We keep getting asked by small electronics assemblers for a free-standing automatic screw fastening station, and I'd like you to design one. One person stands at it all day, lays in display modules and takes finished ones out while the machine keeps driving screws. The module is a flat 350 x 168 x 8 mm block of up to 2 kg. It needs four M3 socket-head cap screws from above, on a 220 x 110 mm rectangle, at up to 1 N m. Underneath it has two 10 mm locating holes on the long centreline, 62 mm left and 138 mm right of the middle. There is also a 14 mm hole in the middle and 12 mm holes on a 250 x 124 mm rectangle.

I want a finished module every minute or better, with each screw's seated height checked to 0.1 mm. Loading height should be 1.2 m at most, and the loading place must take a 120 N push. Screws must be topped up without tools, and holders must go back after a change without re-teaching. Leave capacity for another 2 kg beside the driver, say a camera. Guarding distances follow ISO 13855.

The machine gets a spot 1.3 m wide and 1.7 m deep under a 2.4 m ceiling. Keep it below 550 kg, and let two people shift it across a flat floor without a truck. There's a 230 V, 16 A socket, from which it may take 2.5 kW, and shop air at 5 bar. We'll build about 40 a year. We're special-machine builders with no moulds or casting patterns, and two fitters put each station together.

**Design reasoning**

**Loading one module while another is driven**

The operator's hands and the driver must work at the same time, so loading and driving need separate places. A two-drawer shuttle would do it, but each drawer needs its own drive, and the driver must serve two places. I choose a turning dial with four stops: load at the front, drive at the rear. The driver then always works over the same spot.

The module sets the dial's size. A full nest plate is 356 x 200 mm. At a station radius of 280 mm, plates of that size at neighbouring stations would clear by 280 − 100 − 178 = 2 mm, so any station has room for one. The nest's outer corner lies at √(178² + 380²) = 420 mm, inside an 880 mm dial. The dial's centre is 100 mm behind the front face, so it stands out 340 mm and the front nest is fully outside the frame.

The dial is 20 mm 6061 tooling plate, routed, with its centre bore and dowel holes bored in one set-up. It weighs about 33 kg, so its inertia is ½ × 33 × 0.44² = 3.2 kg m². Fixtures and modules bring that to about 6.5. A 90° step in 1.6 s on a smooth cam peaks near 5.5 × 1.57 / 1.6² = 3.4 rad/s², which needs 22 N m. A bought cam indexer gives 100 N m. I prefer it to a servo table because the cam itself locks the dial at each stop. It hangs under a 20 mm plate in a notch in the steel deck, and comes out through the 490 mm middle door opening.

A 120 N push at the nest's outer edge bends the dial by about 0.08 mm, taking a 300 mm wide strip as a cantilever from the hub. Two alloy steel blocks stand 0.2 mm below the dial, at the rear and the right. Normal driving doesn't reach them. A jam at the Z axis's rated 700 N over the outer two screws would bend the same strip 0.30 mm, so the rear block catches it. Over the inner two, the dial bends less than the gap.

All four fixtures carry nests. With one bare base, two stops in four would have nothing to load or nothing to drive. Each nest has a round and a diamond pin in the module's off-centre holes, so a module lies only one way. On each of two nests, four small cylinders lift the freed module 13 mm, just clear of the 12 mm pins. The other two have no lifts, but the module overhangs their 304 mm plates by 23 mm at each end, enough to grip. Two outputs of the valve island switch the clamps of these two.

**Reaching the screws and the pick point**

The driver must travel between a screw presenter behind the dial and all four holes. A SCARA arm could reach, but the Z slide with both tools comes to about 11 kg, and 2 kg more must fit. I choose a gantry, with one linear module design for all three axes. Forty stations then need 120 identical carriages, motor blocks and end blocks, which makes drilling jigs worthwhile. The module bodies are 6063 extrusions in two sections, with the rail seats milled. No part needs a mould or casting pattern, but these need two extrusion dies, still to be quoted.

Y needs −305 to 86 mm and has −310 to 90. X needs −18 to 400, including the height gauge, and has −40 to 460. Z goes down to −194 of −200. Y is the tight one: a screw pattern more than 120 mm deep won't fit.

With the spare 2 kg, Y moves about 42 kg. At 5 m/s² that takes 210 N. The 1.27 N m servo on a 10 mm lead gives 2π × 1.27 × 0.9 / 0.01 = 718 N. Z has a 5 mm lead, so 0.64 N m gives about the same force. Its motor has a brake, because a ball screw lets the head sink when power goes.

The cross beam is 140 mm high. Counting only a 6 mm back wall over its 880 mm span, 23 kg at the middle bends it about 0.03 mm. The head hangs forward, so a second rail 75 mm below the X module's rail takes the tipping: 13 kg about 200 mm ahead of the rails and the saddle's 10 kg about 100 mm ahead make 35 N m, or 470 N on each rail.

I drive Y on the right side only. A second servo would hold the beam squarer but needs synchronising. The price is racking: with the head at the left, 5 m/s² gives about 120 N m, or 1,000 N on each left-hand block if that pair takes it all.

**Holding an M3 screw and feeling it seat**

Screws could be blown down a hose, but an M3 x 5 cap screw is only 8 mm long over a 5.5 mm head and may tumble. I pick from a bought presenter by vacuum. The head sits in a 2.5 mm deep pocket in a turned brass nozzle and seals over a 4 mm bore. At 0.6 bar that holds 0.06 × 12.6 = 0.75 N, against roughly 0.01 N of screw. The bit waits 0.5 mm above the head. The nozzle gives way against a light spring, and the bit enters the socket.

The whole driver floats 15 mm on its own rail, so the screw can advance at its own pitch while a spring keeps the bit seated. The motor with its 5:1 gearbox gives 1 N m continuously and 3 N m peak. The upper shaft coupling is also rated at 3 N m, so it has no margin at peak, and the controller's limit must be set lower.

A contact gauge on a 100 mm air slide, 95 mm beside the driver, then reads the seated head. Its resolution is 0.01 mm.

**People near a turning dial**

A solid front gate would have to open for every step, since the side nests stand through the front plane. I close the front with a light curtain, blanked only at the rails and at the levels of dial and nests. Hand speed alone asks for 2000 × 0.06 = 120 mm with a 60 ms stop; blanking raises that to an estimated 280 mm at the nests' level. The head stays about 290 mm behind the beam, a thin margin. At the dial's level that isn't enough: dial and fixture base, with the screw heads and tubes on it, blank 40 mm, with the curtain's 14 mm that makes 54, and above 40 mm the standard adds 850 mm. Fixed fillers must close the gaps between rim and posts; they aren't in the model yet.

The dial's overhang is outside the curtain. After the start button, it turns only when three floor scanners find nobody within 1.7 m of the rim. This is the design's main nuisance, and it stays open: the operator steps back for every turn, about 90 times an hour, and the customer must keep that floor free, mostly outside the machine's spot. Will both do? If not, an interlocked guard round the overhang must replace the scanners. With a single scanner underneath, the front castors and feet would shade part of the view, and the dial wouldn't stop for someone standing in such a shadow. So two scanners sit at the cabinet's front corners, on the sill ahead of both feet and castors. Each sees 275°, which reaches 47° back behind its own line, and the nearest foot stands 58° back. The third hangs underneath and watches the cabinet's sides, which the front pair sees only in part.

**Frame, leads and assembly**

The frame is bought 40 mm aluminium profile, sawn and drilled in jigs, with 5 mm polycarbonate panes. It needs no welding, and two fitters can screw it together, given a hoist for the deck (about 90 kg bare) and a lift table for the indexer (over 40 kg). The deck is 10 mm laser-cut steel, thick enough to tap M8 for the indexer plate. The brackets at the foot of the gantry's front columns clear the dial's rim by 16 mm.

Energy chains carry the leads to the moving axes. The driver's 7 mm cable bends at 55 mm in the Z chain, under eight diameters, so the driver is bought with a high-flex one. Air and signals reach the dial through a rotary union and the indexer's hollow shaft.

The fitters build the cabinet and wired panel first, then the deck with its columns, indexer, dial and fixtures. Gantry, head and chains follow, then the guard's panes and rails, the console and the doors. For a new bit, they take out one M3 screw, draw off the nozzle and pinch the chuck through two windows in the nose tube.

**Against the brief**

- **Pace:** to be tested. I expect 8 s a screw and 32 s a module. The dial's step and the stepping back add about 8 s, which makes about 40 s.
- **Loading during driving:** met at all four stops, as there is always a nest at the front and another at the rear.
- **Torque:** met at 1 N m.
- **Height to 0.1 mm:** to be tested; dial and slide add their errors to the gauge's.
- **Loading:** height met at 1,047 mm, and at 1,161 mm over the centre rods that a module must pass on two nests. The 120 N push is to be tested, as bearing tilt isn't in my figure.
- **Module and spare 2 kg:** met on drive force; racking is to be tested. The extra tool bolts to four M5 holes in the head plate, on the side away from the gauge. With the head up, it may reach down to 1,405 mm if it is at most 40 mm wide and 90 mm deep. Then, centred on its holes, it clears the presenter by 5 mm and the Y axis's switches by 1 mm, even with the head against its buffers. Above 1,645 mm, where it passes over the Y axis's cover, it may be 130 mm wide, with the added 90 mm on the right.
- **Screw top-up:** met through a hand-opened left door, but opening it stops the station.
- **Holders:** the locating pin has 0.03 mm play in its bush. Return without re-teaching is to be tested, and the air tubes and signal leads must be unplugged.
- **Space:** met with the doors shut, at 1,142 x 1,526 mm over buttons and isolator, and 2,173 mm high. It is missed while the refill door is open, as that needs about 1 m more at the left. Whoever tops up the screws has to stand there in any case, so is that floor free beside the spot? If there is only room to stand, two sliding leaves must replace the door before release. Console and isolator also need standing room behind the machine: is there any? If not, both must move. A signal tower would have 227 mm left.
- **Mass:** about 480 kg by estimate, to be weighed.
- **Moving it:** four 2 kN castors carry about 1.2 kN each on average once the feet are raised; the front pair takes more, as the dial hangs out there. The push by two people is to be tested.
- **Supply:** met at 5 bar. The 2.5 kW isn't shown yet: servos 1,000 W, dial motor 400 W, driver 200 W and 24 V supply 240 W make 1,840 W, to which the losses must be added. The full 2.5 kW is 10.9 A at a power factor of 1; the drives' rectifiers draw more, so the current is to be tested against the 16 A socket.
- **ISO 13855:** missed at the dial's level until the fillers are in. The rest is to be tested; both distances depend on stopping times measured on the first machine. There, a leg-thick rod must also show that no shadow is left at the cabinet's sides, where the scanners look between feet and castors.

The sliding leaves aren't in the model. Their tracks, catches and interlocks still have to be worked out, and the safety relay has no input left for a second leaf's switch.

design.py (build123d, millimetres) builds the pieces and their assembly, and ends with product, the parts list, where each made piece names the folder of its shop programs. Part 1 of 6:

FILE: design.py
"""Automatic screw fastening station: a four-stop dial under an XYZ gantry with a vacuum screwdriver and a height probe."""

import functools
import math
from collections import namedtuple
from contextlib import contextmanager

from build123d import *


X, Y, Z = Vector(1, 0, 0), Vector(0, 1, 0), Vector(0, 0, 1)
ORIGIN = (0, 0, 0)
BOTH = (-1, 1)
CUT = Mode.SUBTRACT

# Metric screws
PITCH = {2.5: 0.45, 3: 0.5, 4: 0.7, 5: 0.8, 6: 1, 8: 1.25, 10: 1.5, 12: 1.75, 16: 2}
CLEARANCE = {3: 3.4, 4: 4.5, 5: 5.5, 6: 6.6, 8: 9, 10: 11}
COUNTERBORE = {3: 6.5, 4: 8, 5: 10, 6: 11, 8: 14, 10: 18}
CAP_HEAD = {3: 5.5, 4: 7, 5: 8.5, 6: 10, 8: 13, 10: 16}
BUTTON_HEAD = {3: 5.7, 4: 7.6, 5: 9.5, 6: 10.5, 8: 14}
SUNK_HEAD = 2.24
KEY = {3: 2, 4: 2.5, 5: 3, 6: 4, 8: 5, 10: 6}
CAP_KEY = {3: 2.5, 4: 3, 5: 4, 6: 5, 8: 6, 10: 8}
NUT = {4: (7, 3.2), 5: (8, 4.7), 8: (13, 6.8), 12: (18, 6), 16: (24, 14.8)}
STIFF_NUT = {5: (8, 6.2), 6: (10, 7)}
WASHER = (6.4, 12, 1.6)
LEAD_IN, DOWEL_FIT = 0.5, 0.02
DOWEL_D, DOWEL_L = 6, 20

# Profile 40, slot 8
CELL = 40
HALF_CELL = CELL / 2
SLOT, LIP, SLOT_DEPTH, CORE = 8.2, 4.5, 12.2, 6.8
KEY_HOLE, CORE_THREAD = 7, 22

# Cabinet
FRAME = 1100
EDGE = FRAME / 2
POST = EDGE - HALF_CELL
INSIDE = EDGE - CELL
BASE_Z, BASE_H = 100, 650
BASE_TOP = BASE_Z + BASE_H
FLOOR_Z = BASE_Z + CELL
WALL_H = BASE_H - 4 * CELL
DOOR_POST_X = 265
CROSS_Y = 150
FLOOR_RAILS_X = (-400, -190, 440)
DECK_T = 10
DECK_Z = BASE_TOP + DECK_T
DECK_SCREWS = [(s * POST, y) for s in BOTH for y in (-440, 60, 440)] + [(s * DOOR_POST_X, y) for s in BOTH for y in (-470, -200)] + [(0, CROSS_Y)]
CABLE_HOLES, CABLE_HOLE_D = [(-465, 486), (465, 486)], 40
FOOT_X, FOOT_Y, CASTOR_STEP = 497, (-500, 440), 115
FOOT_PLATE = (106, (-50, 170), 12)
FOOT_SCREWS_Y = (30, 70, 158)

# Doors: heights count from the lower edge, and the knob's place from the free edge
PANE_T, PANE_GRIP, DOOR_GAP = 5, 10, 2
DOOR_Z = FLOOR_Z + DOOR_GAP
HINGE_HOLES, HINGE_LEAF, HINGE_RISE = (16, 15), (25, 5, 54), 6
DOOR_START = HALF_CELL + DOOR_GAP - HINGE_HOLES[0]
SIDE_DOOR = dict(width=221, height=566, hinges=(140, 432), knob=(22, 335), catch=80, switch=500)
MIDDLE_DOOR = dict(width=486, height=604, hinges=(60, 558), knob=(22, 362), catch=105, switch=520)
REFILL_DOOR = dict(width=1016, height=566, hinges=(90, 476), knob=(110, 300), catch=100, switch=460)  # on the left
CATCH_HOLES = 18
DOOR_BAR, DOOR_BAR_INSET = (12, 20), (30, 12)  # frame of the refill door

# Guard
GUARD_H = 1400
GUARD_TOP = DECK_Z + GUARD_H
TOP_RAIL_Z = GUARD_TOP - HALF_CELL
FRONT_RAILS_Z = (1325, 1790, TOP_RAIL_Z)
SIDE_RAIL_Z, REAR_RAIL_Z = 1350, 1260
ROOF_BAR_Y = -70
CONSOLE_POST_X = -140
SILL_SCREWS_X = (-450, -220, -40, 430)
ROOF_SCREWS = [p for s in BOTH for t in BOTH for p in ((s * POST, t * 380), (t * 380, s * POST))]
LAMP_AT, LAMP_FOOT, LAMP_HOLES, LAMP_BORE = (-492, 458), (48, 76, 8), 28, 18
CURTAIN, CURTAIN_LUGS = (1390, 15, 30), (-660, 0, 660)  # on both front posts
SCANNER_AT, SCANNER_HOLES = (0, CROSS_Y + HALF_CELL, BASE_Z + HALF_CELL), 56  # looks out under the cabinet, to the sides and the rear
FRONT_SCANNERS = (440, -EDGE, SCANNER_AT[2])  # one at each end of the sill, ahead of feet and castors
START_AT, START_L, START_HOLES = (-EDGE, -440, BASE_TOP - HALF_CELL), 130, 54
ISOLATOR_AT, ISOLATOR, ISOLATOR_HOLES = (60, EDGE, BASE_TOP - HALF_CELL), (100, (-20, 60), 60), 40
SERVICE_COVER, SERVICE_HOLES = (526, 560), (200, WALL_H / 2 + HALF_CELL)

# Console on the rear wall
CONSOLE_X, CONSOLE_T = (-EDGE, -80), 2
CONSOLE_MID = (CONSOLE_POST_X - POST) / 2
CONSOLE_SCREWS = [(x, z) for x in (-POST, CONSOLE_POST_X) for z in (840, 1190, 1410, 2080)]
BOX_Z, BOX_DEPTH, BOX_SCREWS_Z = (1570, 2115), 58, (1620, 2085)
BOX_HOLE, BOX_HOLE_D = (-55, 26), 25
SCREEN_Z, SCREEN, SCREEN_HOLES = 1960, (240, 190), (130, 85)
CONTROLLER_AT, CONTROLLER, CONTROLLER_HOLES = (-294, 1162), (225, 95), (122, 30)
BUTTONS_Z, BUTTON_STEP, BUTTON_D = 1660, 55, 22
PORT_AT, PORT = (-393, 1055), (22, 14)

# Electrical panel and air plate
PANEL_T = 4
CASE_X, CASE_Y, CASE_H, CASE_RIM, STAND_OFF = (-293, 507), (253, 503), 250, 13, 8
CASE_SCREWS = [(x, y) for x in (-270, 107, 484) for y in (260, 496)]
ENTRY_D, ENTRY_PITCH, SIDE_ENTRY_Z, FRONT_ENTRY = 72, 12, 184, (0, 340)
FAN_AT, OUTLET_AT, VENT, VENT_HOLES = (340, 240), (-150, 315), 92, [(-54, -30), (54, 30)]
PANEL_X, PANEL_Y = (-285, 499), (268, 488)
PANEL_SCREWS = [(x, y) for x in FLOOR_RAILS_X[1:] for y in (277, 479)]
AIR_PLATE_X, AIR_PLATE_Y = (-505, -295), (175, 505)
AIR_PLATE_SCREWS = [(FLOOR_RAILS_X[0], y) for y in (195, 485)]
AIR_SET_AT, AIR_SET_HOLES, AIR_HOLE_Y, AIR_PLUG_AT = (-345, 390), 55, 485, (-345, 640, 8)
DIN_AT, DIN_LENGTH, DIN_HOLES = (-278, 426), 490, (8, 482)
DRIVES_X, DRIVES_Y, DRIVE_HOLES = (240, 295, 350), 380, 78
INVERTER_X = 420
DUCT_AT, DUCT_LENGTH, DUCT_W, DUCT_HOLES = (-245, 316), 420, 60, (30, 390)
GLAND_AT, GLAND_HOLE, PLUG_AT = (-264, 360), 16.5, (85, 680, 18)
PANEL_EARTH, FRAME_EARTH, DECK_EARTH, CONSOLE_EARTH = (-272, 278), (FLOOR_RAILS_X[1], 215), (-400, 470), (-490, 900)

# Dial and indexer
DIAL_Y, DIAL_D, DIAL_T, DIAL_TOP = -450, 880, 20, 850
DIAL_Z = DIAL_TOP - DIAL_T
MAT_T = 2
STATIONS, STATION_R = (0, 90, 180, 270), 280
INDEXER = (160, (-80, 150), 150)
INDEXER_HOLES = [(s * 65, y) for s in BOTH for y in (-65, 135)]
CAM_Y, CAM_Z, CAM_SHAFT = 80, -75, 25
INDEXER_PLATE = (480, (-95, 190), 20)
INDEXER_PLATE_SCREWS = [(s * x, y) for s in BOTH for x, y in ((220, -75), (220, 50), (220, 170), (60, 175))]
INDEXER_BOSS, INDEXER_DOWEL, INDEXER_PLATE_DOWELS = 120, (65, 100), [(s * 220, -12) for s in BOTH]
FLANGE_Z, FLANGE_PILOT, FLANGE_CIRCLE, AIR_BORE = 40, 30, 70, 20  # output flange of an 80DF indexer
HUB_D, HUB_SPIGOT, HUB_RISE, HUB_SUNK, HUB_CIRCLE = 146, 100, 12, 20, 124
HUB_T = DIAL_Z - DECK_Z - FLANGE_Z
MANIFOLD_HOLES = 21
ADAPTER_T, ADAPTER_HOLES = 12, [(s * 58, z) for s in BOTH for z in (-10, 45)]
WORM_HOLES, WORM_OFFSET, WORM_W = 30, 50, 86
DWELL_CAM_D, UNION_HOLES = 66, 50
HOME_FACE, DWELL_FACE = DIAL_Z - DECK_Z - 10, CAM_Z + DWELL_CAM_D / 2 + 2
HOME_SENSOR_AT, DWELL_SENSOR_AT = (-140, 0), (-104, CAM_Y)
BACKUP_PLACES = [((412, DIAL_Y - 10), 0), ((0, DIAL_Y + STATION_R + 50), 90)]
BACKUP, BACKUP_HOLES, BACKUP_GAP, BACKUP_SHIM = ((-76, 18), 30, 14), (-62, -34), 0.2, 1

# Fixtures: x along the rim, -y outward
FIXTURE = (320, 214, 12)
PILLAR_D, PILLAR_H, PILLARS = 16, 175, (140, 78)
PILLAR_SPIGOT, PILLAR_SEAT = 3, (10, 3.5)
NEST_T, NEST_W, NEST_L, LOAD_L = 10, 200, 356, 304
NEST_Z = FIXTURE[2] + PILLAR_H
FIXTURE_PINS = [(100, -50), (-100, 50)]
PINS_D, PIN_H, PIN_SHANK, PIN_POCKET = (10, 8), 14, 8, (18, 10)  # two sizes, so that a fixture goes on one way only
FIXTURE_SCREWS = [(112, -8), (-112, 8), (112, 55), (-112, -55)]
CLAMP_W, CLAMP_Y, CLAMP_HOLES = 40, 86, (28, -6.5)
CLAMP_PIVOT = (0, -16, 0)
CLAMPS = {"front": [(36, -1)], "rear": [(36, -1)], "right": [(0, -1), (76, 1)], "left": [(-76, -1), (0, 1)]}  # x and side
FRONT_END = {"right": -1, "left": 1}
LIFTLESS = ("front", "rear")
WORK = (350, 168, 8)
WORK_SCREWS = (110, 55)
GUIDE_PINS = (125, 62)
WORK_PINS, WORK_PIN, WORK_PIN_SHANK = [(-62, 0), (138, 0)], (10, 12), 6  # off centre, so that a part lies one way only
LIFT_X, LIFT_Y, LIFT_STEP, LIFT_STROKE = 163, -82, 34, 30
LIFT_BODY, LIFT_BASE_HOLES, LIFT_CROSS_HOLES = (26, 36, 70), 11, [(8.5, 13), (-8.5, 64)]
LIFT_ROD, LIFT_BAR_T, LIFT_PORT_Y, LIFT_PORTS_Z = 85, 8, 10, (20, 55)
HANGER, HANGER_Y, HANGER_HOLES, REST_X = ((146, 208), 12, 104), 4, (154, 169), 193
REST_TURN, REST_NOTCH, REST_PAD_H = 50, (152, (28, 66)), 4
LIFTING_PIN_L = 108
LOAD_GAP, STOP_W = WORK[1] + 1, 15
LOAD_PIN_Y, STOP_Y = LOAD_GAP / 2 + 5, (LOAD_GAP + STOP_W) / 2
LOAD_PINS = {"Orange pin": [(-104, LOAD_PIN_Y), (96, LOAD_PIN_Y)], "Blue pin": [(s * 125, LOAD_PIN_Y) for s in BOTH]}
LOAD_STOPS = [(s * 132, -STOP_Y) for s in BOTH]
REAR_STOP_AT, REAR_STOP_H, EDGE_STRIP_AT, EDGE_STRIP_H, EDGE_PIN_AT = (-55, STOP_Y), 12, (-100, -STOP_Y), 6, (92, -LOAD_PIN_Y)
ISLAND_Y, ISLAND_HOLES = 14, 90
HAND_VALVE_AT, HAND_VALVE_HOLES = (38, -72), 30

# Gantry supports and screw presenter
GANTRY_X, COLUMNS_Y, COLUMN_H = 450, (-205, 420), 540
COLUMN_SCREWS = [(s * HALF_CELL, s * HALF_CELL) for s in BOTH]
BEAM_Y = (-410, 465)
BEAM_TOP = DECK_Z + COLUMN_H + CELL
GUSSET, GUSSET_T, GUSSET_HOLE = 80, 8, 70
FEEDER_COLUMN, FEEDER_COLUMN_H = (-228, 240), 260
FEEDER_AT, FEEDER, FEEDER_STEP = (-213, 150), (132, 190, 160), (40, 82)
FEEDER_HOLES = [(s * 54, y) for s in BOTH for y in (20, 170)]
SHELF_T, PICK_Y = 10, 16
RISER_X, RISER_Y, RISER = -GANTRY_X + HALF_CELL, -290, (790, 20, 60)
RISER_SCREWS = (65, 305, 485, 665)

# Linear module: x along the travel from the motor block, z up from its back
MODULE_W, MODULE_WALL, MODULE_FLOOR, MODULE_H = 80, 5, 10, 62
FLOOR_W = MODULE_W - 2 * MODULE_WALL
BLOCK_W = FLOOR_W - 0.4
SCREW_H, COVER_H, COVER_T, FACE_H = 54, 84, 2, 90
LONG_ROOM, SHORT_ROOM = 720, 390
MOTOR_BLOCK_L, END_BLOCK_L = 75, 20
MOTOR_BLOCK_FEET, BLOCK_FEET_Y, COVER_HOLES = (-48, -24), 27, (10, 22)
RAIL_PITCH, RAIL_GAP, RAIL_SEAT = 60, 5, 7
DATUM_RIB = (4, 2.5)  # each master rail is pushed against its milled side
RAIL_15, RAIL_20 = (15, 12.5, 4), (20, 17.5, 5)  # width, height, screw
RUNNER_15, RUNNER_15_HOLES = (40, 34, 24), 13
RUNNER_20, RUNNER_20_HOLES = (77, 44, 30), (18, 16)
CARRIAGE_L, CARRIAGE_W, CARRIAGE_HOLES, CARRIAGE_RUNNERS = 120, 100, (52, 43), (-18, 40)
CARRIAGE_DOWELS = [(s * 35, s * CARRIAGE_HOLES[1]) for s in BOTH]
WING, COVER_WAY = (64, 81), 73
BALL_SCREW_D, BALL_NUT_D, BALL_NUT_L, BALL_NUT_FLANGE, BALL_NUT_CIRCLE = 16, 28, 32, (48, 10), 38  # DIN 69051 nut
FIXED_BEARING, FLOATING_BEARING, SPINDLE_BEARING, SHAFT_BEARING = (12, 28, 8), (10, 26, 8), (10, 22, 6), (8, 22, 7)
CAP_T, CAP_LIP, CAP_HOLES, CAP_SEAT, LOCK_NUT = 6, 0.5, 13, 19, (19, 8)
BUFFER_AT, BUFFER_L = (27.5, 73), 25
SERVO, SERVO_PILOT, SERVO_CIRCLE, SERVO_SHAFT = 60, 50, 70, 14  # 60 mm servo flange
SERVO_L, BRAKE_SERVO_L, ENCODER_L, BRAKE_L, SERVO_PLUG = 112, 130, 24, 36, (-12, 38)
SWITCH_H = 56  # 2 under the carriage's wing
HOOD_L, HOOD_W, HOOD_H, HOOD_HOLES, HOOD_VENT = 186, 70, 80, (-36, 28), (-10, 64)
SHEET_T = 1.5

# Y, X and Z
# Each runs from buffer to buffer: 440, 550 and 220. The controller uses Y -310 to 90, X -40 to 460 and Z -200 to 0.
# The outer switches trip halfway between those limits and the buffers, 5 off at the least; from full speed a servo stops in 5. The middle one is home.
LEAD, Z_LEAD = 10, 5
Y_START, Y_CARRIAGE, Y_BODY_SCREWS, Y_SWITCHES = -240, 290, (150, 380, 610), (148, 640, 687)
Y_SPACER = 110
X_START, X_CARRIAGE, X_SWITCHES = -280, -130, (38, 80, 682)
Z_START, Z_CARRIAGE, Z_BODY_SCREWS, Z_SWITCHES = 1775, 1680, (175, 250, 310), (30, 70, 360)
SEAT_Z, SEAT_T = BEAM_TOP + FACE_H, 12
SUPPORT_RUNNERS_Y = (240, 360)
BEAM_L, BEAM_H, BEAM_BACK, BEAM_SEAT = 1000, 140, 330, FACE_H - RUNNER_20[2]
BEAM_FEET = [(x, y) for x in (425, 480) for y in (287, 315)]
BEAM_DOWELS = [(413, 301), (492, 301)]
X_AXIS_Z = SEAT_Z + SEAT_T + BEAM_H - MODULE_W / 2
X_RAIL_Z, X_RAIL_START = 1467, -295
SADDLE_Y, SADDLE_T = BEAM_BACK - FACE_H, 12
SADDLE_X, SADDLE_Z, SADDLE_NOTCH = (-235, -45), (1443, 1765), (-110, 1474)
SADDLE_RUNNERS_X = (-195, -100)
Z_AXIS_X = -175
HEAD_VALVE_AT, HEAD_VALVE_HOLES = (-83, 1692), 58
HEAD_LEADS_Z = 1658
END_COVER_L, END_COVER_HOLES = 72, (-488, -442)

# Cable chains: width, height, pitch, loop radius, links. The two ends of each lie two radii apart
Y_CHAIN, Y_CHAIN_X, Y_ANCHOR_PIN, Y_TOW_PIN = (58, 25, 45, 138, 29), -473, 325, 158
X_CHAIN, X_CHAIN_Y, X_ANCHOR_PIN, X_TOW_PIN = (48, 18, 30, 84, 31), 358, -210, -82
Z_CHAIN, Z_CHAIN_AT, Z_ANCHOR_PIN, Z_TOW_PIN = (48, 18, 30, 55, 11), (-140, 274), 1775, 1900  # stands behind the Z module
LINK_BEND = (-0.3, 36)
LINK_PIN, CHAIN_LIFT = 8, 0.5
TRAY_T, TOW_T = 2, 4
Y_TRAY_Y, Y_TRAY_SCREWS = (-405, 440), (-385, 355, 380)
X_TRAY_X, X_TRAY_Z, X_TRAY_SCREWS = (-260, 440), 1575, (-200, 100, 400)
CHAIN_LUG, CHAIN_HOLES, CHAIN_WALL, TOW_DROP = 22, 12, 5, 39
Z_ANCHOR_SCREWS, Z_TOW_SCREWS = [(x, Z_ANCHOR_PIN - CHAIN_LUG) for x in (-178, -160)], [(-280, 1715), (-280, 1745)]

# Head
TOOL_Y = 80
HEAD_BACK = SADDLE_Y - SADDLE_T - FACE_H
HEAD_T = 12
HEAD_FACE = HEAD_BACK - HEAD_T
HEAD_Z = (1390, 1950)
SPARE_TOOL_X, SPARE_TOOL_HOLES = -104, (12, 30)  # for a camera or the like, up to 2 kg
SPINDLE_X, TIP_Z = -195, 1248
FLOAT_X, FLOAT_RAIL_Z, FLOAT = -160, 1520, 15
DRIVER_W = 2 * (HEAD_FACE - RUNNER_15[2] - TOOL_Y)
SPINDLE_BLOCK_Z, MOTOR_SEAT_Z, NOSE_GUIDE_Z = (1520, 1605), (1835, 1890), (1390, 1420)
FLOAT_RUNNERS_Z = (1562, 1862)
TUBE_D, TUBE_BORE = 22, 17
GROUND_D = TUBE_D - 0.06  # hard anodising brings it to h7
SPINDLE_BEARINGS_Z = (1535, 1584)
SPINDLE_Z, DRIVE_SHAFT_Z, DRIVE_SHAFT_D, DRIVE_SHAFT_FIT = (1510, 1635), (1637, 1868), 8, 0.005
NOSE_Z, DRIVE_TUBE_TOP, NOSE_BORE = 1310, 1849, 16
CHUCK_WINDOW_Z, CHUCK_WINDOW_W = (1460, 1505), 14  # one on each side, to pinch the chuck's sleeve
FINDER_TRAVEL, FINDER_D, FINDER_GUIDE, FINDER_SCREW, FINDER_SLOT = 4, 18, 22, 10, 6  # the nozzle slides in the nose tube
FINDER_SPIGOT = FINDER_D - 0.1
FINDER_SPRING_D, FINDER_WIRE, FINDER_COILS, FINDER_FREE, FINDER_SPRING_L = 17.6, 1.1, 5, 22, 18  # 2.7 to 5.3 N
PORT_Z, PORT_FLAT, BIT_BUSH_Z, BIT_BUSH = 50, 9.5, 56, (4, 8, 12)  # from the nozzle's mouth
HEAD_POCKET, BIT_SUNK, WORK_HEAD, WORK_SOCKET = 2.5, 3, 3, 1.3  # ISO 4762 M3: the head seals on the pocket's floor, 0.5 short of the bit
DRIVER_HOLES, DRIVER_L = 16, 168
TUBE_SCREWS_Z = (1527, 1598, 1842)
CLIP_AT, CLIP_EYE = (-203, 1935), (-12, 4.5)
SPRING_D, SPRING_WIRE, SPRING_COILS, SPRING_FREE = 14, 1.2, 14, 72
EJECTOR_X = -227
DEPTH_SENSOR_AT, DEPTH_SENSOR_HOLES = (-228, 1675), 22
SPRING_BRACKET_T, SPRING_BRACKET_HOLES = 12, (-165, -145)
PROBE_X, PROBE_Y, PROBE_TIP_Z, PROBE_D, PROBE_STROKE = -290, 70, 1264, 40, 100
PROBE_PLATE_T, PROBE_PLATE_SCREWS = 10, [(-238, 1638), (-238, 1712)]
GUIDED_Z, GUIDED, GUIDED_HOLES = 1665, (80, 32, 130), [(s * 14, z) for s in BOTH for z in (25, 105)]
GUIDED_Y = HEAD_BACK - GUIDED[1] / 2
PROBE_HANGER_Z, PROBE_HANGER_T, PROBE_HANGER_HOLES = (1445, 1666), 10, 27
PROBE_CLAMP_Z, PROBE_CLAMP_T, PROBE_CLAMP_R, PROBE_SLIT, PINCH_Y = 1555, 14, 3, 3, -27
STOP_ROD_X, STOP_LUG_Z, STOP_LUG_T = -345, 1523, 12

# Finishes
ALUMINIUM, STEEL, DARK_STEEL = "aluminium", "steel", "blackened steel"
TINT, YELLOW, OLIVE, GREY, BLACK = "#17a89d clear", "#bfc274 paint", "#85877c paint", "#a3a2b8 paint", "#2c2e34 paint"
DYED_GOLD, DYED_OLIVE, DYED_SLATE, DYED_BLACK = "#bfc274 anodised", "#85877c anodised", "#5d5866 anodised", "#2c2e34 anodised"


# ---------------------------------------------------------------- features

PIECES, SHAPES, THREADS, HOLES = {}, {}, [], []
Hole = namedtuple("Hole", "kind at way d depth pitch", defaults=[0])


def piece(*names, **words):
    """Enters a piece in the parts list, with the holes and threads that its features cut."""
    def enter(make):
        @functools.cache
        @functools.wraps(make)
        def built():
            THREADS.clear()
            HOLES.clear()
            shape = make()
            built.threads, built.holes = list(THREADS), list(HOLES)
            for name in names:
                if THREADS and not words.get("bought", "").startswith(("ISO", "GLAND")):
                    PIECES[name]["threads"] = built.threads
            return shape
        built.title, built.words = names[0], words
        for name in names:
            PIECES[name] = dict(words) if "bought" in words else dict(words, folder=make.__name__.removeprefix("make_"))
            SHAPES[name] = built
        return built
    return enter


def limits(size):
    return size if isinstance(size, tuple) else (-size / 2, size / 2)


def lay(point, along=Z, across=None):
    """The place whose z lies along one way and whose x lies along another."""
    return Location(Plane(point, across or (Y if abs(along.X) > 0.9 else X), along))


def corners(x, y, z=0, about=(0, 0)):
    return [(about[0] + s * x, about[1] + t * y, z) for s in BOTH for t in BOTH]


def ring(d, count, z=0, start=0):
    turns = [math.radians(start + 360 * k / count) for k in range(count)]
    return [(d / 2 * math.cos(a), d / 2 * math.sin(a), z) for a in turns]


def level(points, z):
    return [(p[0], p[1], z) for p in points]


def slab(x, y, z, mode=Mode.ADD, radius=0):
    """A rectangle, extruded; each size is a pair of limits or a centred width."""
    (x0, x1), (y0, y1), (z0, z1) = (sorted(limits(size)) for size in (x, y, z))
    with BuildSketch(Plane.XY.offset(z0)) as outline:
        with Locations(((x0 + x1) / 2, (y0 + y1) / 2)):
            RectangleRounded(x1 - x0, y1 - y0, radius) if radius else Rectangle(x1 - x0, y1 - y0)
    extrude(outline.sketch, z1 - z0, mode=mode)


def prism(plane, points, depth, mode=Mode.ADD):
    """A polygon, extruded; a third number rounds that corner."""
    start, end = limits(depth)
    with BuildSketch(plane.offset(start)) as outline:
        Polygon(*[p[:2] for p in points], align=None)
        for u, v, radius in (p for p in points if len(p) == 3):
            fillet(outline.vertices().sort_by_distance((u, v, 0))[0], radius)
    extrude(outline.sketch, end - start, dir=plane.z_dir, mode=mode)


def turned(rows, bore=0, at=ORIGIN, way=Z, mode=Mode.ADD):
    """A profile of (diameter, height) rows, revolved."""
    frame = Plane(lay(at, way))
    points = [(bore / 2, rows[0][1]), *((d / 2, z) for d, z in rows), (bore / 2, rows[-1][1])]
    with BuildSketch(Plane(frame.origin, frame.x_dir, -frame.y_dir)) as half:
        Polygon(*dict.fromkeys(points), align=None)
    revolve(half.sketch, Axis(at, way), mode=mode)


def bosses(points, way, d, length, mode=Mode.ADD):
    with Locations(*[lay(p, way) for p in points]):
        Cylinder(d / 2, length, align=(Align.CENTER, Align.CENTER, Align.MIN), mode=mode)


def hexagon(point, way, flats, length, mode=Mode.ADD):
    with BuildSketch(Plane(lay(point, way))) as outline:
        RegularPolygon(flats / 2, 6, major_radius=False)
    extrude(outline.sketch, length, mode=mode)


def holes(points, way, d, depth, kind="plain", pitch=0):
    bosses(points, way, d, depth, CUT)
    HOLES.extend(Hole(kind, Vector(p), way, d, depth, pitch) for p in points)


def mouths(points, way, d, across):
    with Locations(*[lay(p, way) for p in points]):
        Cone(across / 2, d / 2, (across - d) / 2, align=(Align.CENTER, Align.CENTER, Align.MIN), mode=CUT)
    HOLES.extend(Hole("mouth", Vector(p), way, across, (across - d) / 2) for p in points)


def seats(points, way, d, depth):
    """H7 bores with a lead-in."""
    holes(points, way, d, depth, "seat")
    mouths(points, way, d, d + 2 * LEAD_IN)


def dowel_holes(points, way, depth, tight=False):
    seats(points, way, DOWEL_D + (-DOWEL_FIT if tight else DOWEL_FIT), depth)


def thread(point, way, d, length, male=True, pitch=None):
    THREADS.append({"male": male, "d": d, "pitch": pitch or PITCH[d], "from": list(Vector(point)), "to": list(Vector(point) + way * length)})


def tapped(points, way, d, depth, blind=False, pitch=None):
    holes(points, way, d, depth, "blind thread" if blind else "thread", pitch or PITCH[d])
    if blind:
        bosses(points, way, round(d - PITCH[d], 1), depth + 2 * PITCH[d], CUT)
    for p in points:
        thread(p, way, d, depth, False, pitch)


def clear(points, way, d, depth):
    holes(points, way, CLEARANCE[d], depth)


def counterbored(points, way, d, depth, sunk=None):
    clear(points, way, d, depth)
    holes(points, way, COUNTERBORE[d], sunk or d + 0.5)


def countersunk(points, way, d, depth):
    clear(points, way, d, depth)
    mouths(points, way, CLEARANCE[d], SUNK_HEAD * d)


def angle_section(a, b, t):
    """A sheet bent square at a radius of its thickness: legs a and b from the outer corner, signed."""
    u, v = math.copysign(t, a), math.copysign(t, b)
    return [(0, 0, 2 * t), (a, 0), (a, v), (u, v, t), (u, b), (0, b)]


def flange(corner, inward, up, height, width, t):
    """A wall folded up from a sheet; corner is the middle of its outer edge."""
    prism(Plane(corner, inward, inward.cross(up)), angle_section(3 * t, height, t), width)


# ---------------------------------------------------------------- standard parts

def screw(kind, d, length):
    """The name of a screw of that kind and size, entered on first use."""
    name = f"{kind} screw M{d}x{length}"
    standard = {"Cap": "ISO4762", "Button": "ISO7380", "Sunk": "ISO10642", "Set": "ISO4026"}[kind]

    def make_screw():
        if kind == "Cap":
            head = [(d, 0), (CAP_HEAD[d], 0), (CAP_HEAD[d], 0.9 * d), (CAP_HEAD[d] - 0.2 * d, d)]
        elif kind == "Button":
            head = [(d, 0), (BUTTON_HEAD[d], 0), (0.92 * BUTTON_HEAD[d], 0.22 * d), (0.46 * BUTTON_HEAD[d], 0.55 * d)]
        elif kind == "Sunk":
            head = [(d, (1 - SUNK_HEAD) * d / 2), (SUNK_HEAD * d, 0)]
        else:
            head = [(d, 0)]
        with BuildPart() as part:
            turned([(0.8 * d, -length), (d, 0.1 * d - length), *head])
            hexagon((0, 0, head[-1][1]), -Z, d / 2 if kind == "Set" else (CAP_KEY if kind == "Cap" else KEY)[d], 0.4 * d, CUT)
        return part.part
    if name not in PIECES:
        piece(name, bought=f"{standard} M{d}x{length}")(make_screw)
    return name


def nut(d, stiff=False):
    name, (flats, height) = (f"Nylon-insert nut M{d}", STIFF_NUT[d]) if stiff else (f"Nut M{d}", NUT[d])

    def make_nut():
        with BuildPart() as part:
            hexagon(ORIGIN, Z, flats, height)
            holes([ORIGIN], Z, d, height)
        return part.part
    if name not in PIECES:
        piece(name, bought=f"ISO7040 M{d}" if stiff else "ISO4035 M12x1" if d == 12 else f"ISO4032 M{d}")(make_nut)
    return name


def slot_nut(d):
    """Hammer nut for slot 8; the profile's face is z = 0 and the slot runs along x."""
    with BuildPart() as part:
        turned([(13, -9.5), (18, -7), (18, -LIP), (7.6, -LIP), (7.6, -1)])
        slab(8, 20, 20, Mode.INTERSECT)
        tapped([(0, 0, -1)], -Z, d, 8.5)
    return part.part


@piece("Slot nut M4", bought="hammer nut M4 for slot 8, toothed for earthing", material="steel", finish="zinc steel", grams=5)
def make_slot_nut_m4():
    return slot_nut(4)


@piece("Slot nut M5", bought="hammer nut M5 for slot 8", material="steel", finish="zinc steel", grams=5)
def make_slot_nut_m5():
    return slot_nut(5)


@piece("Slot nut M6", bought="hammer nut M6 for slot 8", material="steel", finish="zinc steel", grams=5)
def make_slot_nut_m6():
    return slot_nut(6)


def sleeve(bore, d, length):
    with BuildPart() as part:
        turned([(d, 0), (d, length)], bore)
    return part.part


def bearing_ring(size, outer):
    bore, d, width = size
    split = bore + 0.32 * (d - bore)
    return sleeve(split + 0.1, d, width) if outer else sleeve(bore, split, width)


@piece("Dowel", bought=f"ISO2338 {DOWEL_D}x{DOWEL_L}")
def make_dowel():
    with BuildPart() as part:
        turned([(DOWEL_D - 1, 0), (DOWEL_D, 0.5), (DOWEL_D, DOWEL_L - 0.5), (DOWEL_D - 1, DOWEL_L)])
    return part.part


# ---------------------------------------------------------------- frame

PROFILE = dict(material="aluminium 6063-T6", finish=ALUMINIUM)
PANE = dict(material="PC", finish=TINT)
MILLED = dict(material="aluminium 6061-T6", finish=ALUMINIUM)
PLATED = dict(material="mild steel S235", finish="zinc steel")
GASKET = dict(material="rubber EPDM", finish="grey rubber")


def cores(cells):
    return [((i - (cells[0] - 1) / 2) * CELL, (j - (cells[1] - 1) / 2) * CELL) for i in range(cells[0]) for j in range(cells[1])]


@functools.cache
def profile_section(cells):
    w, h = cells[0] * CELL, cells[1] * CELL
    slot = [(SLOT / 2, HALF_CELL), (SLOT / 2, HALF_CELL - LIP), (10, HALF_CELL - LIP), (10, 12.5), (5.3, HALF_CELL - SLOT_DEPTH)]
    void = [(7.5, -17.5), (7.5, -10), (12.2, -5.3), (12.2, 5.3), (7.5, 10), (7.5, 17.5)]
    with BuildSketch() as section:
        RectangleRounded(w, h, 3)
        for x, y in cores(cells):
            with Locations((x, y)):
                Circle(CORE / 2, mode=CUT)
            for turn, (u, v) in {0: (0, 1), 90: (-1, 0), 180: (0, -1), 270: (1, 0)}.items():
                if (x + u * CELL, y + v * CELL) not in cores(cells):
                    with Locations(Location((x, y, 0), turn)):
                        Polygon(*slot[::-1], *[(-a, b) for a, b in slot], align=None, mode=CUT)
                elif u + v > 0:
                    with Locations(Location((x + u * HALF_CELL, y + v * HALF_CELL, 0), turn + 90)):
                        Polygon(*void, *[(-a, -b) for a, b in void], align=None, mode=CUT)
        if cells == (2, 2):
            Rectangle(HALF_CELL, HALF_CELL, mode=CUT)
        with GridLocations(w - 10, h - 10, 2, 2):
            Rectangle(5.5, 5.5, mode=CUT)
    return section.sketch


def member(length, cells=(1, 1), ends=(0, 1), keys_x=(), keys_y=(), key_row=0):
    """A length of profile along z, tapped M8 at its ends, with key holes for its neighbours' end screws."""
    with BuildPart() as part:
        extrude(profile_section(cells), length)
        for end in ends:
            tapped(level(COLUMN_SCREWS if cells == (2, 2) else cores(cells), end * length), -Z if end else Z, 8, CORE_THREAD)
        if keys_x:
            holes([(-HALF_CELL, key_row, z) for z in keys_x], X, KEY_HOLE, CELL)
        if keys_y:
            holes([(0, -cells[1] * HALF_CELL, z) for z in keys_y], Y, KEY_HOLE, cells[1] * CELL)
    return part.part


@piece("Base post", **PROFILE)
def make_base_post():
    keys = [HALF_CELL, 3 * HALF_CELL, BASE_H - 3 * HALF_CELL, BASE_H - HALF_CELL]
    return member(BASE_H, ends=(), keys_x=keys, keys_y=keys)


@piece("Side rail", **PROFILE)
def make_side_rail():
    return member(2 * INSIDE, (1, 2), keys_x=[INSIDE + CROSS_Y], keys_y=[INSIDE], key_row=-HALF_CELL)


@piece("Rear rail", **PROFILE)
def make_rear_rail():
    return member(2 * INSIDE, (1, 2), keys_x=[INSIDE + x for x in FLOOR_RAILS_X], keys_y=[INSIDE], key_row=-HALF_CELL)


@piece("Wall mullion", **PROFILE)
def make_wall_mullion():
    return member(WALL_H)


@piece("Front sill", **PROFILE)
def make_front_sill():
    return member(2 * INSIDE, keys_y=[INSIDE + s * DOOR_POST_X for s in BOTH])


@piece("Floor cross rail", **PROFILE)
def make_floor_cross_rail():
    return member(2 * INSIDE, keys_x=[INSIDE + x for x in FLOOR_RAILS_X], keys_y=[INSIDE + s * DOOR_POST_X for s in BOTH])


@piece("Deck cross rail", **PROFILE)
def make_deck_cross_rail():
    keys = [INSIDE + s * DOOR_POST_X for s in BOTH]
    return member(2 * INSIDE, keys_x=keys, keys_y=keys)


@piece("Cross post", **PROFILE)
def make_cross_post():
    return member(BASE_H - 2 * CELL)


@piece("Floor rail", **PROFILE)
def make_floor_rail():
    return member(INSIDE - CROSS_Y - HALF_CELL)


@piece("Deck bearer", **PROFILE)
def make_deck_bearer():
    return member(INSIDE + CROSS_Y - HALF_CELL)


@piece("Door post", **PROFILE)
def make_door_post():
    keys = [BASE_H - CELL - HALF_CELL]
    return member(BASE_H - CELL, ends=(0,), keys_x=keys, keys_y=keys)


@piece("Door head", **PROFILE)
def make_door_head():
    return member(INSIDE - DOOR_POST_X - HALF_CELL)


@piece("Front post", **PROFILE)
def make_front_post():
    return member(GUARD_H, ends=(0,), keys_x=[z - DECK_Z for z in FRONT_RAILS_Z], keys_y=[SIDE_RAIL_Z - DECK_Z, TOP_RAIL_Z - DECK_Z])


@piece("Rear post", **PROFILE)
def make_rear_post():
    return member(GUARD_H, ends=(0,), keys_x=[REAR_RAIL_Z - DECK_Z, TOP_RAIL_Z - DECK_Z], keys_y=[SIDE_RAIL_Z - DECK_Z, TOP_RAIL_Z - DECK_Z])


@piece("Guard rail", **PROFILE)
def make_guard_rail():
    return member(2 * INSIDE)


@piece("Roof rail", **PROFILE)
def make_roof_rail():
    return member(2 * INSIDE, keys_x=[INSIDE + ROOF_BAR_Y])


@piece("Console rail", **PROFILE)
def make_console_rail():
    return member(2 * INSIDE, keys_y=[INSIDE + CONSOLE_POST_X])


@piece("Lower console post", **PROFILE)
def make_lower_console_post():
    return member(REAR_RAIL_Z - HALF_CELL - DECK_Z, ends=(1,))


@piece("Upper console post", **PROFILE)
def make_upper_console_post():
    return member(TOP_RAIL_Z - REAR_RAIL_Z - CELL, ends=(1,))


@piece("Short sill", **PROFILE)
def make_short_sill():
    return member(INSIDE + CONSOLE_POST_X - HALF_CELL, ends=())


@piece("Long sill", **PROFILE)
def make_long_sill():
    return member(INSIDE - CONSOLE_POST_X - HALF_CELL, ends=())


@piece("Gantry column", **PROFILE)
def make_gantry_column():
    return member(COLUMN_H, (2, 2))


@piece("Feeder column", material="aluminium 6063-T6", finish="#9c9c8e paint")
def make_feeder_column():
    return member(FEEDER_COLUMN_H, (2, 2))


@piece("Side beam", **PROFILE)
def make_side_beam():
    with BuildPart() as part:
        extrude(profile_section((2, 1)), BEAM_Y[1] - BEAM_Y[0])
        counterbored([(u, -HALF_CELL, y + v - BEAM_Y[0]) for y in COLUMNS_Y for u, v in COLUMN_SCREWS], Y, 8, CELL, 13)
    return part.part


# Clear openings of the glazed bays: width, height, and whether a slot takes the lower edge
BAYS = {
    "Wall": (INSIDE - HALF_CELL, WALL_H, True),
    "Lower side": (2 * INSIDE, SIDE_RAIL_Z - HALF_CELL - DECK_Z, False),
    "Upper side": (2 * INSIDE, TOP_RAIL_Z - SIDE_RAIL_Z - CELL, True),
    "Lower rear": (INSIDE - CONSOLE_POST_X - HALF_CELL, REAR_RAIL_Z - HALF_CELL - DECK_Z - CELL, True),
    "Upper rear": (INSIDE - CONSOLE_POST_X - HALF_CELL, TOP_RAIL_Z - REAR_RAIL_Z - CELL, True),
}


def pane(width, height, sill):
    with BuildPart() as part:
        slab((-PANE_GRIP, width + PANE_GRIP), (-PANE_GRIP * sill, height + PANE_GRIP), PANE_T)
    return part.part


def gasket(width, height, sill):
    with BuildPart() as part:
        slab((-SLOT_DEPTH, width + SLOT_DEPTH), (-SLOT_DEPTH * sill, height + SLOT_DEPTH), SLOT)
        slab((-PANE_GRIP, width + PANE_GRIP), (-PANE_GRIP * sill, height + PANE_GRIP), PANE_T, CUT)
        slab((0, width), (0, height), SLOT, CUT)
    return part.part


@piece("Wall pane", **PANE)
def make_wall_pane():
    return pane(*BAYS["Wall"])


@piece("Wall gasket", bought="glazing channel 5 mm for slot 8, cut for the wall pane", **GASKET)
def make_wall_gasket():
    return gasket(*BAYS["Wall"])


@piece("Lower side pane", **PANE)
def make_lower_side_pane():
    return pane(*BAYS["Lower side"])


@piece("Lower side gasket", bought="glazing channel 5 mm for slot 8, cut for the lower side pane", **GASKET)
def make_lower_side_gasket():
    return gasket(*BAYS["Lower side"])


@piece("Upper side pane", **PANE)
def make_upper_side_pane():
    return pane(*BAYS["Upper side"])


@piece("Upper side gasket", bought="glazing channel 5 mm for slot 8, cut for the upper side pane", **GASKET)
def make_upper_side_gasket():
    return gasket(*BAYS["Upper side"])


@piece("Lower rear pane", **PANE)
def make_lower_rear_pane():
    return pane(*BAYS["Lower rear"])


@piece("Lower rear gasket", bought="glazing channel 5 mm for slot 8, cut for the lower rear pane", **GASKET)
def make_lower_rear_gasket():
    return gasket(*BAYS["Lower rear"])


@piece("Upper rear pane", **PANE)
def make_upper_rear_pane():
    return pane(*BAYS["Upper rear"])


@piece("Upper rear gasket", bought="glazing channel 5 mm for slot 8, cut for the upper rear pane", **GASKET)
def make_upper_rear_gasket():
    return gasket(*BAYS["Upper rear"])


LAMP_SCREWS = [(LAMP_AT[0], LAMP_AT[1] + s * LAMP_HOLES) for s in BOTH]


@piece("Roof", **PANE)
def make_roof():
    with BuildPart() as part:
        slab(FRAME, FRAME, (0, PANE_T), radius=3)
        holes(level(ROOF_SCREWS + LAMP_SCREWS, 0), Z, 7, PANE_T)
        holes([(*LAMP_AT, 0)], Z, LAMP_BORE, PANE_T)
    return part.part


@piece("Lamp foot", **MILLED)
def make_lamp_foot():
    """Takes the pole of a signal tower, where a line has one."""
    width, length, t = LAMP_FOOT
    with BuildPart() as part:
        slab(width, length, (0, t), radius=3)
        holes([ORIGIN], Z, LAMP_BORE, t)
        countersunk([(0, s * LAMP_HOLES, t) for s in BOTH], -Z, 5, t)
    return part.part


COLUMNS = [(s * GANTRY_X, y) for s in BOTH for y in COLUMNS_Y]
COLUMN_FEET = [(x + u, y + v) for x, y in COLUMNS + [FEEDER_COLUMN] for u, v in COLUMN_SCREWS]
POST_FEET = [(s * POST, t * POST) for s in BOTH for t in BOTH]
BACKUPS = [Pos(*at, DECK_Z) * Rot(0, 0, turn) for at, turn in BACKUP_PLACES]


@piece("Deck", material="mild steel S235", finish="#5d5f58 paint")
def make_deck():
    with BuildPart() as part:
        side, back = INDEXER[0] / 2 + 4, DIAL_Y + INDEXER[1][1] + 4
        prism(Plane.XY, [(-EDGE, -EDGE, 3), (-side, -EDGE, 3), (-side, back, 6), (side, back, 6), (side, -EDGE, 3), (EDGE, -EDGE, 3), (EDGE, EDGE, 3), (-EDGE, EDGE, 3)], (0, DECK_T))
        holes(level(CABLE_HOLES, 0), Z, CABLE_HOLE_D, DECK_T)
        holes([(x, DIAL_Y + y, 0) for x, y in (HOME_SENSOR_AT, DWELL_SENSOR_AT)], Z, 16, DECK_T)
        countersunk(level(DECK_SCREWS, DECK_T), -Z, 6, DECK_T)
        countersunk(level(POST_FEET, 0), Z, 8, DECK_T)
        countersunk([(x, POST, 0) for x in SILL_SCREWS_X], Z, 6, DECK_T)
        clear(level(COLUMN_FEET, 0), Z, 8, DECK_T)
        tapped([(*DECK_EARTH, DECK_T)], -Z, 4, DECK_T)
        tapped([(x + s * HALF_CELL, y - CELL - GUSSET_HOLE, DECK_T) for x, y in COLUMNS for s in BOTH], -Z, 6, DECK_T)
        tapped([(x, DIAL_Y + y, DECK_T) for x, y in INDEXER_PLATE_SCREWS], -Z, 8, DECK_T)
        dowel_holes([(x, DIAL_Y + y, DECK_T) for x, y in INDEXER_PLATE_DOWELS], -Z, DECK_T, True)
        tapped(level([tuple((place * Pos(x, 0)).position) for place in BACKUPS for x in BACKUP_HOLES], DECK_T), -Z, 8, DECK_T)
    return part.part


def grommet(d, length):
    with BuildPart() as part:
        turned([(d, -2), (d + 3, 0), (d, 0), (d, length), (d + 5, length), (d + 5, length + 2)], d - 6)
    return part.part


@piece("Grommet", bought="rubber grommet 40 x 34 for 10 mm plate", material="rubber", finish="black rubber", grams=8)
def make_grommet():
    return grommet(CABLE_HOLE_D, DECK_T)


@piece("Console grommet", bought="rubber grommet 25 x 19 for sheet", material="rubber", finish="black rubber", grams=3)
def make_console_grommet():
    return grommet(BOX_HOLE_D, SHEET_T)


@piece("Foot plate", **PLATED)
def make_foot_plate():
    width, length, t = FOOT_PLATE
    with BuildPart() as part:
        slab(width, length, (0, t), radius=6)
        clear([(s * (POST - FOOT_X), y, t) for s in BOTH for y in FOOT_SCREWS_Y], -Z, 6, t)
        tapped([(0, 0, t)], -Z, 16, t)
        tapped([(0, CASTOR_STEP, t)], -Z, 12, t)
    return part.part


@piece("Foot", bought="levelling foot 85 mm, M16, 10 kN", material="steel", finish="zinc steel", grams=450)
def make_foot():
    with BuildPart() as part:
        turned([(86, 0), (86, 6), (76, 17), (54, 27), (24, 30), (16, 36), (16, 124), (14, 125)])
        hexagon((0, 0, 29), Z, 19, 9)
        thread((0, 0, 125), -Z, 16, 85)
    return part.part


CASTOR = dict(bought="swivel castor 60 x 44, stem M12, 2 kN", material="steel")
CASTOR_AXLE = (0, -25, -54)


@piece("Castor fork", finish="zinc steel", grams=330, **CASTOR)
def make_castor_fork():
    with BuildPart() as part:
        prism(Plane.YZ, [(24, -12), (-28, -12), (-38, -62, 8), (-14, -64, 8)], 52)
        slab(46, 100, (-70, -16), CUT)
        turned([(56, -12), (56, -4), (30, -4), (30, 0), (12, 0), (12, 12)])
        bosses([Vector(CASTOR_AXLE) - X * 29], X, 10, 58)
        thread(ORIGIN, Z, 12, 12)
    return part.part


@piece("Castor wheel", finish="#a3a2b8 plastic", grams=140, **CASTOR)
def make_castor_wheel():
    with BuildPart() as part:
        turned([(54, -22), (60, -19), (60, 19), (54, 22)], 10, CASTOR_AXLE, X)
    return part.part


@piece("Gusset", bought="die-cast angle bracket 80 x 80 with cap", material="aluminium", finish=ALUMINIUM, grams=330)
def make_gusset():
    t, land = GUSSET_T, 2 * GUSSET_HOLE - GUSSET
    with BuildPart() as part:
        prism(Plane.YZ, [(0, 0), (0, GUSSET), (-t, GUSSET), (-t, land), (-land, t), (-GUSSET, t), (-GUSSET, 0)], GUSSET - 2)
        clear([(s * HALF_CELL, -GUSSET_HOLE, 0) for s in BOTH], Z, 6, t)
        clear([(s * HALF_CELL, 0, GUSSET_HOLE) for s in BOTH], -Y, 6, t)
    return part.part


# ---------------------------------------------------------------- doors

def door(width, height, hinges, knob, catch, switch, frame_screws=()):
    """x runs from the hinge line to the free edge, y up."""
    edge = DOOR_START + width
    with BuildPart() as part:
        slab((DOOR_START, edge), (0, height), PANE_T, radius=3)
        points = [(HINGE_HOLES[0], y + s * HINGE_HOLES[1]) for y in hinges for s in BOTH]
        clear(level(points + [(edge - knob[0], knob[1]), (edge - 10, catch), (edge - 10, switch)], -PANE_T / 2), Z, 5, PANE_T)
        if frame_screws:
            holes(level(frame_screws, -PANE_T / 2), Z, 6.5, PANE_T)  # room for the pane to grow
    return part.part


@piece("Side door", **PANE)
def make_side_door():
    return door(**SIDE_DOOR)


@piece("Middle door", **PANE)
def make_middle_door():
    return door(**MIDDLE_DOOR)


# Middle lines of the refill door's two rails and three stiles, and the screws along each
STILE_STEP, RAIL_STEP = REFILL_DOOR["width"] / 2 - DOOR_BAR_INSET[0], REFILL_DOOR["height"] / 2 - DOOR_BAR_INSET[1]
STILES, DOOR_MIDDLE = [k * STILE_STEP for k in (-1, 0, 1)], (DOOR_START + REFILL_DOOR["width"] / 2, REFILL_DOOR["height"] / 2)
DOOR_RAIL_HOLES, STILE_HOLES = (-420, -140, 140, 420), (-130, 130)
DOOR_FRAME_SCREWS = [(x, s * RAIL_STEP) for s in BOTH for x in DOOR_RAIL_HOLES] + [(x, y) for x in STILES for y in STILE_HOLES]


@piece("Refill door", **PANE)
def make_refill_door():
    return door(**REFILL_DOOR, frame_screws=[(DOOR_MIDDLE[0] + x, DOOR_MIDDLE[1] + y) for x, y in DOOR_FRAME_SCREWS])


@piece("Door rail", **MILLED)
def make_door_rail():
    width, depth = DOOR_BAR
    with BuildPart() as part:
        slab(2 * STILE_STEP + width, width, (0, depth))
        tapped([(x, 0, 0) for x in DOOR_RAIL_HOLES], Z, 5, 10, True)
        clear([(x, -width / 2, depth / 2) for x in STILES], Y, 5, width)
    return part.part


@piece("Door stile", **MILLED)
def make_door_stile():
    width, depth = DOOR_BAR
    with BuildPart() as part:
        slab(width, 2 * RAIL_STEP - width, (0, depth))
        tapped([(0, y, 0) for y in STILE_HOLES], Z, 5, 10, True)
        for s in BOTH:
            tapped([(0, s * (RAIL_STEP - width / 2), depth / 2)], Y * -s, 5, 16, True)
    return part.part


@piece("Service cover", **PANE)
def make_service_cover():
    with BuildPart() as part:
        slab(*SERVICE_COVER, (0, PANE_T), radius=3)
        holes(corners(*SERVICE_HOLES), Z, 7, PANE_T)
    return part.part


HINGE = dict(bought="die-cast hinge 50 x 54", material="zinc", finish=GREY, grams=45)


def hinge_leaf(side):
    """The pin lies along z; the leaf's back is at y = HINGE_RISE."""
    width, t, height = HINGE_LEAF
    with BuildPart() as part:
        prism(Plane.XZ, [(side * 0.5, -height / 2), (side * width, -height / 2, 4), (side * width, height / 2, 4), (side * 0.5, height / 2)], (-HINGE_RISE, t - HINGE_RISE))
        bosses([(0, 0, -height / 2)], Z, 11, height)
        if side < 0:
            turned([(13, -12.1), (13, 12.1)], 5, mode=CUT)
        else:
            holes([(0, 0, 12), (0, 0, -height / 2)], Z, 13, height / 2 - 12)
            holes([(0, 0, -12)], Z, 5.1, 24)
        countersunk([(side * HINGE_HOLES[0], HINGE_RISE - t, s * HINGE_HOLES[1]) for s in BOTH], Y, 5, t)
    return part.part


@piece("Frame leaf", **HINGE)
def make_frame_leaf():
    return hinge_leaf(-1)


@piece("Door leaf", **HINGE)
def make_door_leaf():
    return hinge_leaf(1)


@piece("Knob", bought="mushroom knob 20 mm, M5", material="aluminium", finish=ALUMINIUM, grams=12)
def make_knob():
    with BuildPart() as part:
        turned([(12, 0), (10, 10), (20, 15), (20, 20), (13, 24)])
        tapped([ORIGIN], Z, 5, 10)
    return part.part


@piece("Strike", bought="catch armature 16 mm, M5", material="steel", finish="zinc steel", grams=8)
def make_strike():
    with BuildPart() as part:
        bosses([ORIGIN], Z, 16, 6)
        tapped([ORIGIN], Z, 5, 6)
    return part.part


@piece("Switch actuator", bought="coded magnet actuator 18 mm for the door interlock, insert M5", material="PA6", finish="black plastic", grams=6)
def make_switch_actuator():
    with BuildPart() as part:
        turned([(18, 0), (18, 4.5), (16, 5.5)])
        tapped([ORIGIN], Z, 5, 5.5)
    return part.part


def door_block():
    """Stands on a post's side, with its working face toward the door."""
    with BuildPart() as part:
        slab(50, 18, (0, 20), radius=3)
        counterbored([(s * CATCH_HOLES, 0, 20) for s in BOTH], -Z, 5, 20, 13)
    return part.part


@piece("Door catch", bought="magnet catch 40 N", material="PA6", finish="black plastic", grams=30)
def make_door_catch():
    return door_block()


@piece("Door switch", bought="coded non-contact door interlock 24 V, two channels", material="PA6", finish="black plastic", grams=35)
def make_door_switch():
    return door_block()

@piece("Light curtain", bought="safety light curtain stick 24 V 3 W, type 4, 1390 mm, resolution 14, fixed blanking, with lugs", material="aluminium", finish=ALUMINIUM, grams=780)
def make_light_curtain():
    """Lies on a post's face, flush with its inner side, and looks along -y."""
    length, width, depth = CURTAIN
    with BuildPart() as part:
        slab(length, (-HALF_CELL, width - HALF_CELL), (0, depth))
        for x in CURTAIN_LUGS:
            slab((x - 10, x + 10), (-8, 9), (0, 2))
            clear([(x, 0, 0)], Z, 5, 2)
        slab(length - 4, (-HALF_CELL, 0.5 - HALF_CELL), (depth / 2 - 3, depth / 2 + 3), CUT)
    return part.part


@piece("Floor scanner", bought="safety laser scanner 24 V 4 W, 275 deg, field 3 m, two channels, with bracket", material="aluminium", finish=BLACK, grams=750)
def make_floor_scanner():
    """Hangs head down from a rail's side, with y downward."""
    with BuildPart() as part:
        slab(2 * SCANNER_HOLES + 18, 36, (0, 2), radius=4)
        slab(90, (-18, 36), (0, 80), radius=4)
        turned([(76, 36), (76, 42), (70, 42), (62, 72), (66, 72), (66, 76)], at=(0, 0, 40), way=Y)
        clear([(s * SCANNER_HOLES, 0, 0) for s in BOTH], Z, 5, 2)
    return part.part


@piece("Start station", bought="button box with start button and emergency stop, 24 V, two channels", material="ABS", finish="#a3a2b8 plastic", grams=380)
def make_start_station():
    with BuildPart() as part:
        slab(START_L, CELL - 2, (0, 26), radius=4)
        bosses([(-24, 0, 26)], Z, 28, 4)
        turned([(20, 26), (20, 32), (34, 33), (34, 38), (24, 42)], at=(24, 0, 0))
        counterbored([(s * START_HOLES, 0, 26) for s in BOTH], -Z, 5, 26, 19)
    return part.part


@piece("Main isolator", bought="enclosed main switch 230 V 20 A, 2 poles, padlockable, with two cord glands", material="PC", finish="grey plastic", grams=320)
def make_main_isolator():
    width, height, depth = ISOLATOR
    middle = sum(height) / 2
    with BuildPart() as part:
        slab(width, height, (0, depth), radius=5)
        turned([(56, depth), (52, depth + 8)], at=(0, middle, 0))
        slab(12, (middle - 24, middle + 24), (depth + 8, depth + 26), radius=4)
        holes([(-6, middle + 12, depth + 17)], X, 8, 12)
        counterbored([(s * ISOLATOR_HOLES, 0, depth) for s in BOTH], -Z, 5, depth, depth - 7)
    return part.part


# ---------------------------------------------------------------- console

BUTTONS_X = [CONSOLE_MID + (k - 1.5) * BUTTON_STEP for k in range(4)]


def window(at, size, depth):
    slab((at[0] - size[0] / 2, at[0] + size[0] / 2), (at[1] - size[1] / 2, at[1] + size[1] / 2), depth, CUT, 1)


@piece("Console wall", material="steel DC01", finish=BLACK)
def make_console_wall():
    depth = (0, CONSOLE_T)
    with BuildPart() as part:
        slab(CONSOLE_X, (DECK_Z, GUARD_TOP), depth, radius=3)
        window((CONSOLE_MID, SCREEN_Z), (SCREEN[0] + 2, SCREEN[1] + 2), depth)
        window(CONTROLLER_AT, (CONTROLLER[0] + 2, CONTROLLER[1] + 2), depth)
        window(PORT_AT, PORT, depth)
        holes([(PORT_AT[0] + PORT[0], PORT_AT[1], 0)], Z, 5, CONSOLE_T)
        clear([(*CONSOLE_EARTH, 0)], Z, 4, CONSOLE_T)
        holes([(x, BUTTONS_Z, 0) for x in BUTTONS_X], Z, BUTTON_D + 0.5, CONSOLE_T)
        clear(level(CONSOLE_SCREWS, 0) + corners(*SCREEN_HOLES, about=(CONSOLE_MID, SCREEN_Z)) + corners(*CONTROLLER_HOLES, about=CONTROLLER_AT), Z, 5, CONSOLE_T)
    return part.part


BOX = (POST + CONSOLE_POST_X - CELL, BOX_Z[1] - BOX_Z[0])
BOX_MID = sum(BOX_Z) / 2


@piece("Console box", material="steel DC01", finish="#77777d paint")
def make_console_box():
    t, (width, height) = SHEET_T, BOX
    with BuildPart() as part:
        slab(width - 4 * t, height - 4 * t, (0, t))
        for s in BOTH:
            flange((s * width / 2, 0, 0), X * -s, Z, BOX_DEPTH - 2, height - 8 * t, t)
            flange((0, s * height / 2, 0), Y * -s, Z, BOX_DEPTH - 2, width - 8 * t, t)
        window((0, BOX_MID - SCREEN_Z), (SCREEN[0] + 4, SCREEN[1] + 4), (0, t))
        holes([(-width / 2, BOX_MID - z, BOX_DEPTH - HALF_CELL) for z in BOX_SCREWS_Z], X, 6, width)
        holes([(BOX_HOLE[0], height / 2, BOX_HOLE[1])], -Y, BOX_HOLE_D, t)
    return part.part


@piece("Touch screen", bought="10 inch touch panel PC 24 V 25 W, with brass inserts M5", material="ABS", finish="#55565c plastic", grams=2200)
def make_touch_screen():
    with BuildPart() as part:
        slab(SCREEN[0] + 40, SCREEN[1] + 24, (0, 10), radius=6)
        slab(*SCREEN, (-BOX_DEPTH - 14, 0))
        slab(212, 160, (9, 10), CUT)
        tapped(corners(*SCREEN_HOLES), Z, 5, 8)
    return part.part


@piece("Driver controller", bought="screwdriver torque controller with power supply 230 V to 48 V 200 W, safe torque off", material="steel", finish="#8b8ba0 paint", grams=1900)
def make_driver_controller():
    with BuildPart() as part:
        slab(CONTROLLER[0] + 36, CONTROLLER[1] + 12, (0, 10), radius=4)
        slab(*CONTROLLER, (-120, 0))
        slab(CONTROLLER[0], (-36, -34), (-120, 0), CUT)  # seam of its lid
        slab(CONTROLLER[0] - 2, (-36, -34), (-119, 0))
        slab((62, 106), (-30, -14), (-130, -120), radius=3)  # service socket
        slab((-90, 10), 50, (9, 10), CUT)
        bosses(corners(16, 14, 10, (60, 0)), Z, 14, 2)
        tapped(corners(*CONTROLLER_HOLES), Z, 5, 8)
    return part.part


def button(head):
    with BuildPart() as part:
        turned([(20, -42), (20, -14), (BUTTON_D, -14), (BUTTON_D, 0), (30, 0), *head])
        thread(ORIGIN, -Z, BUTTON_D, 14, pitch=1)
    return part.part
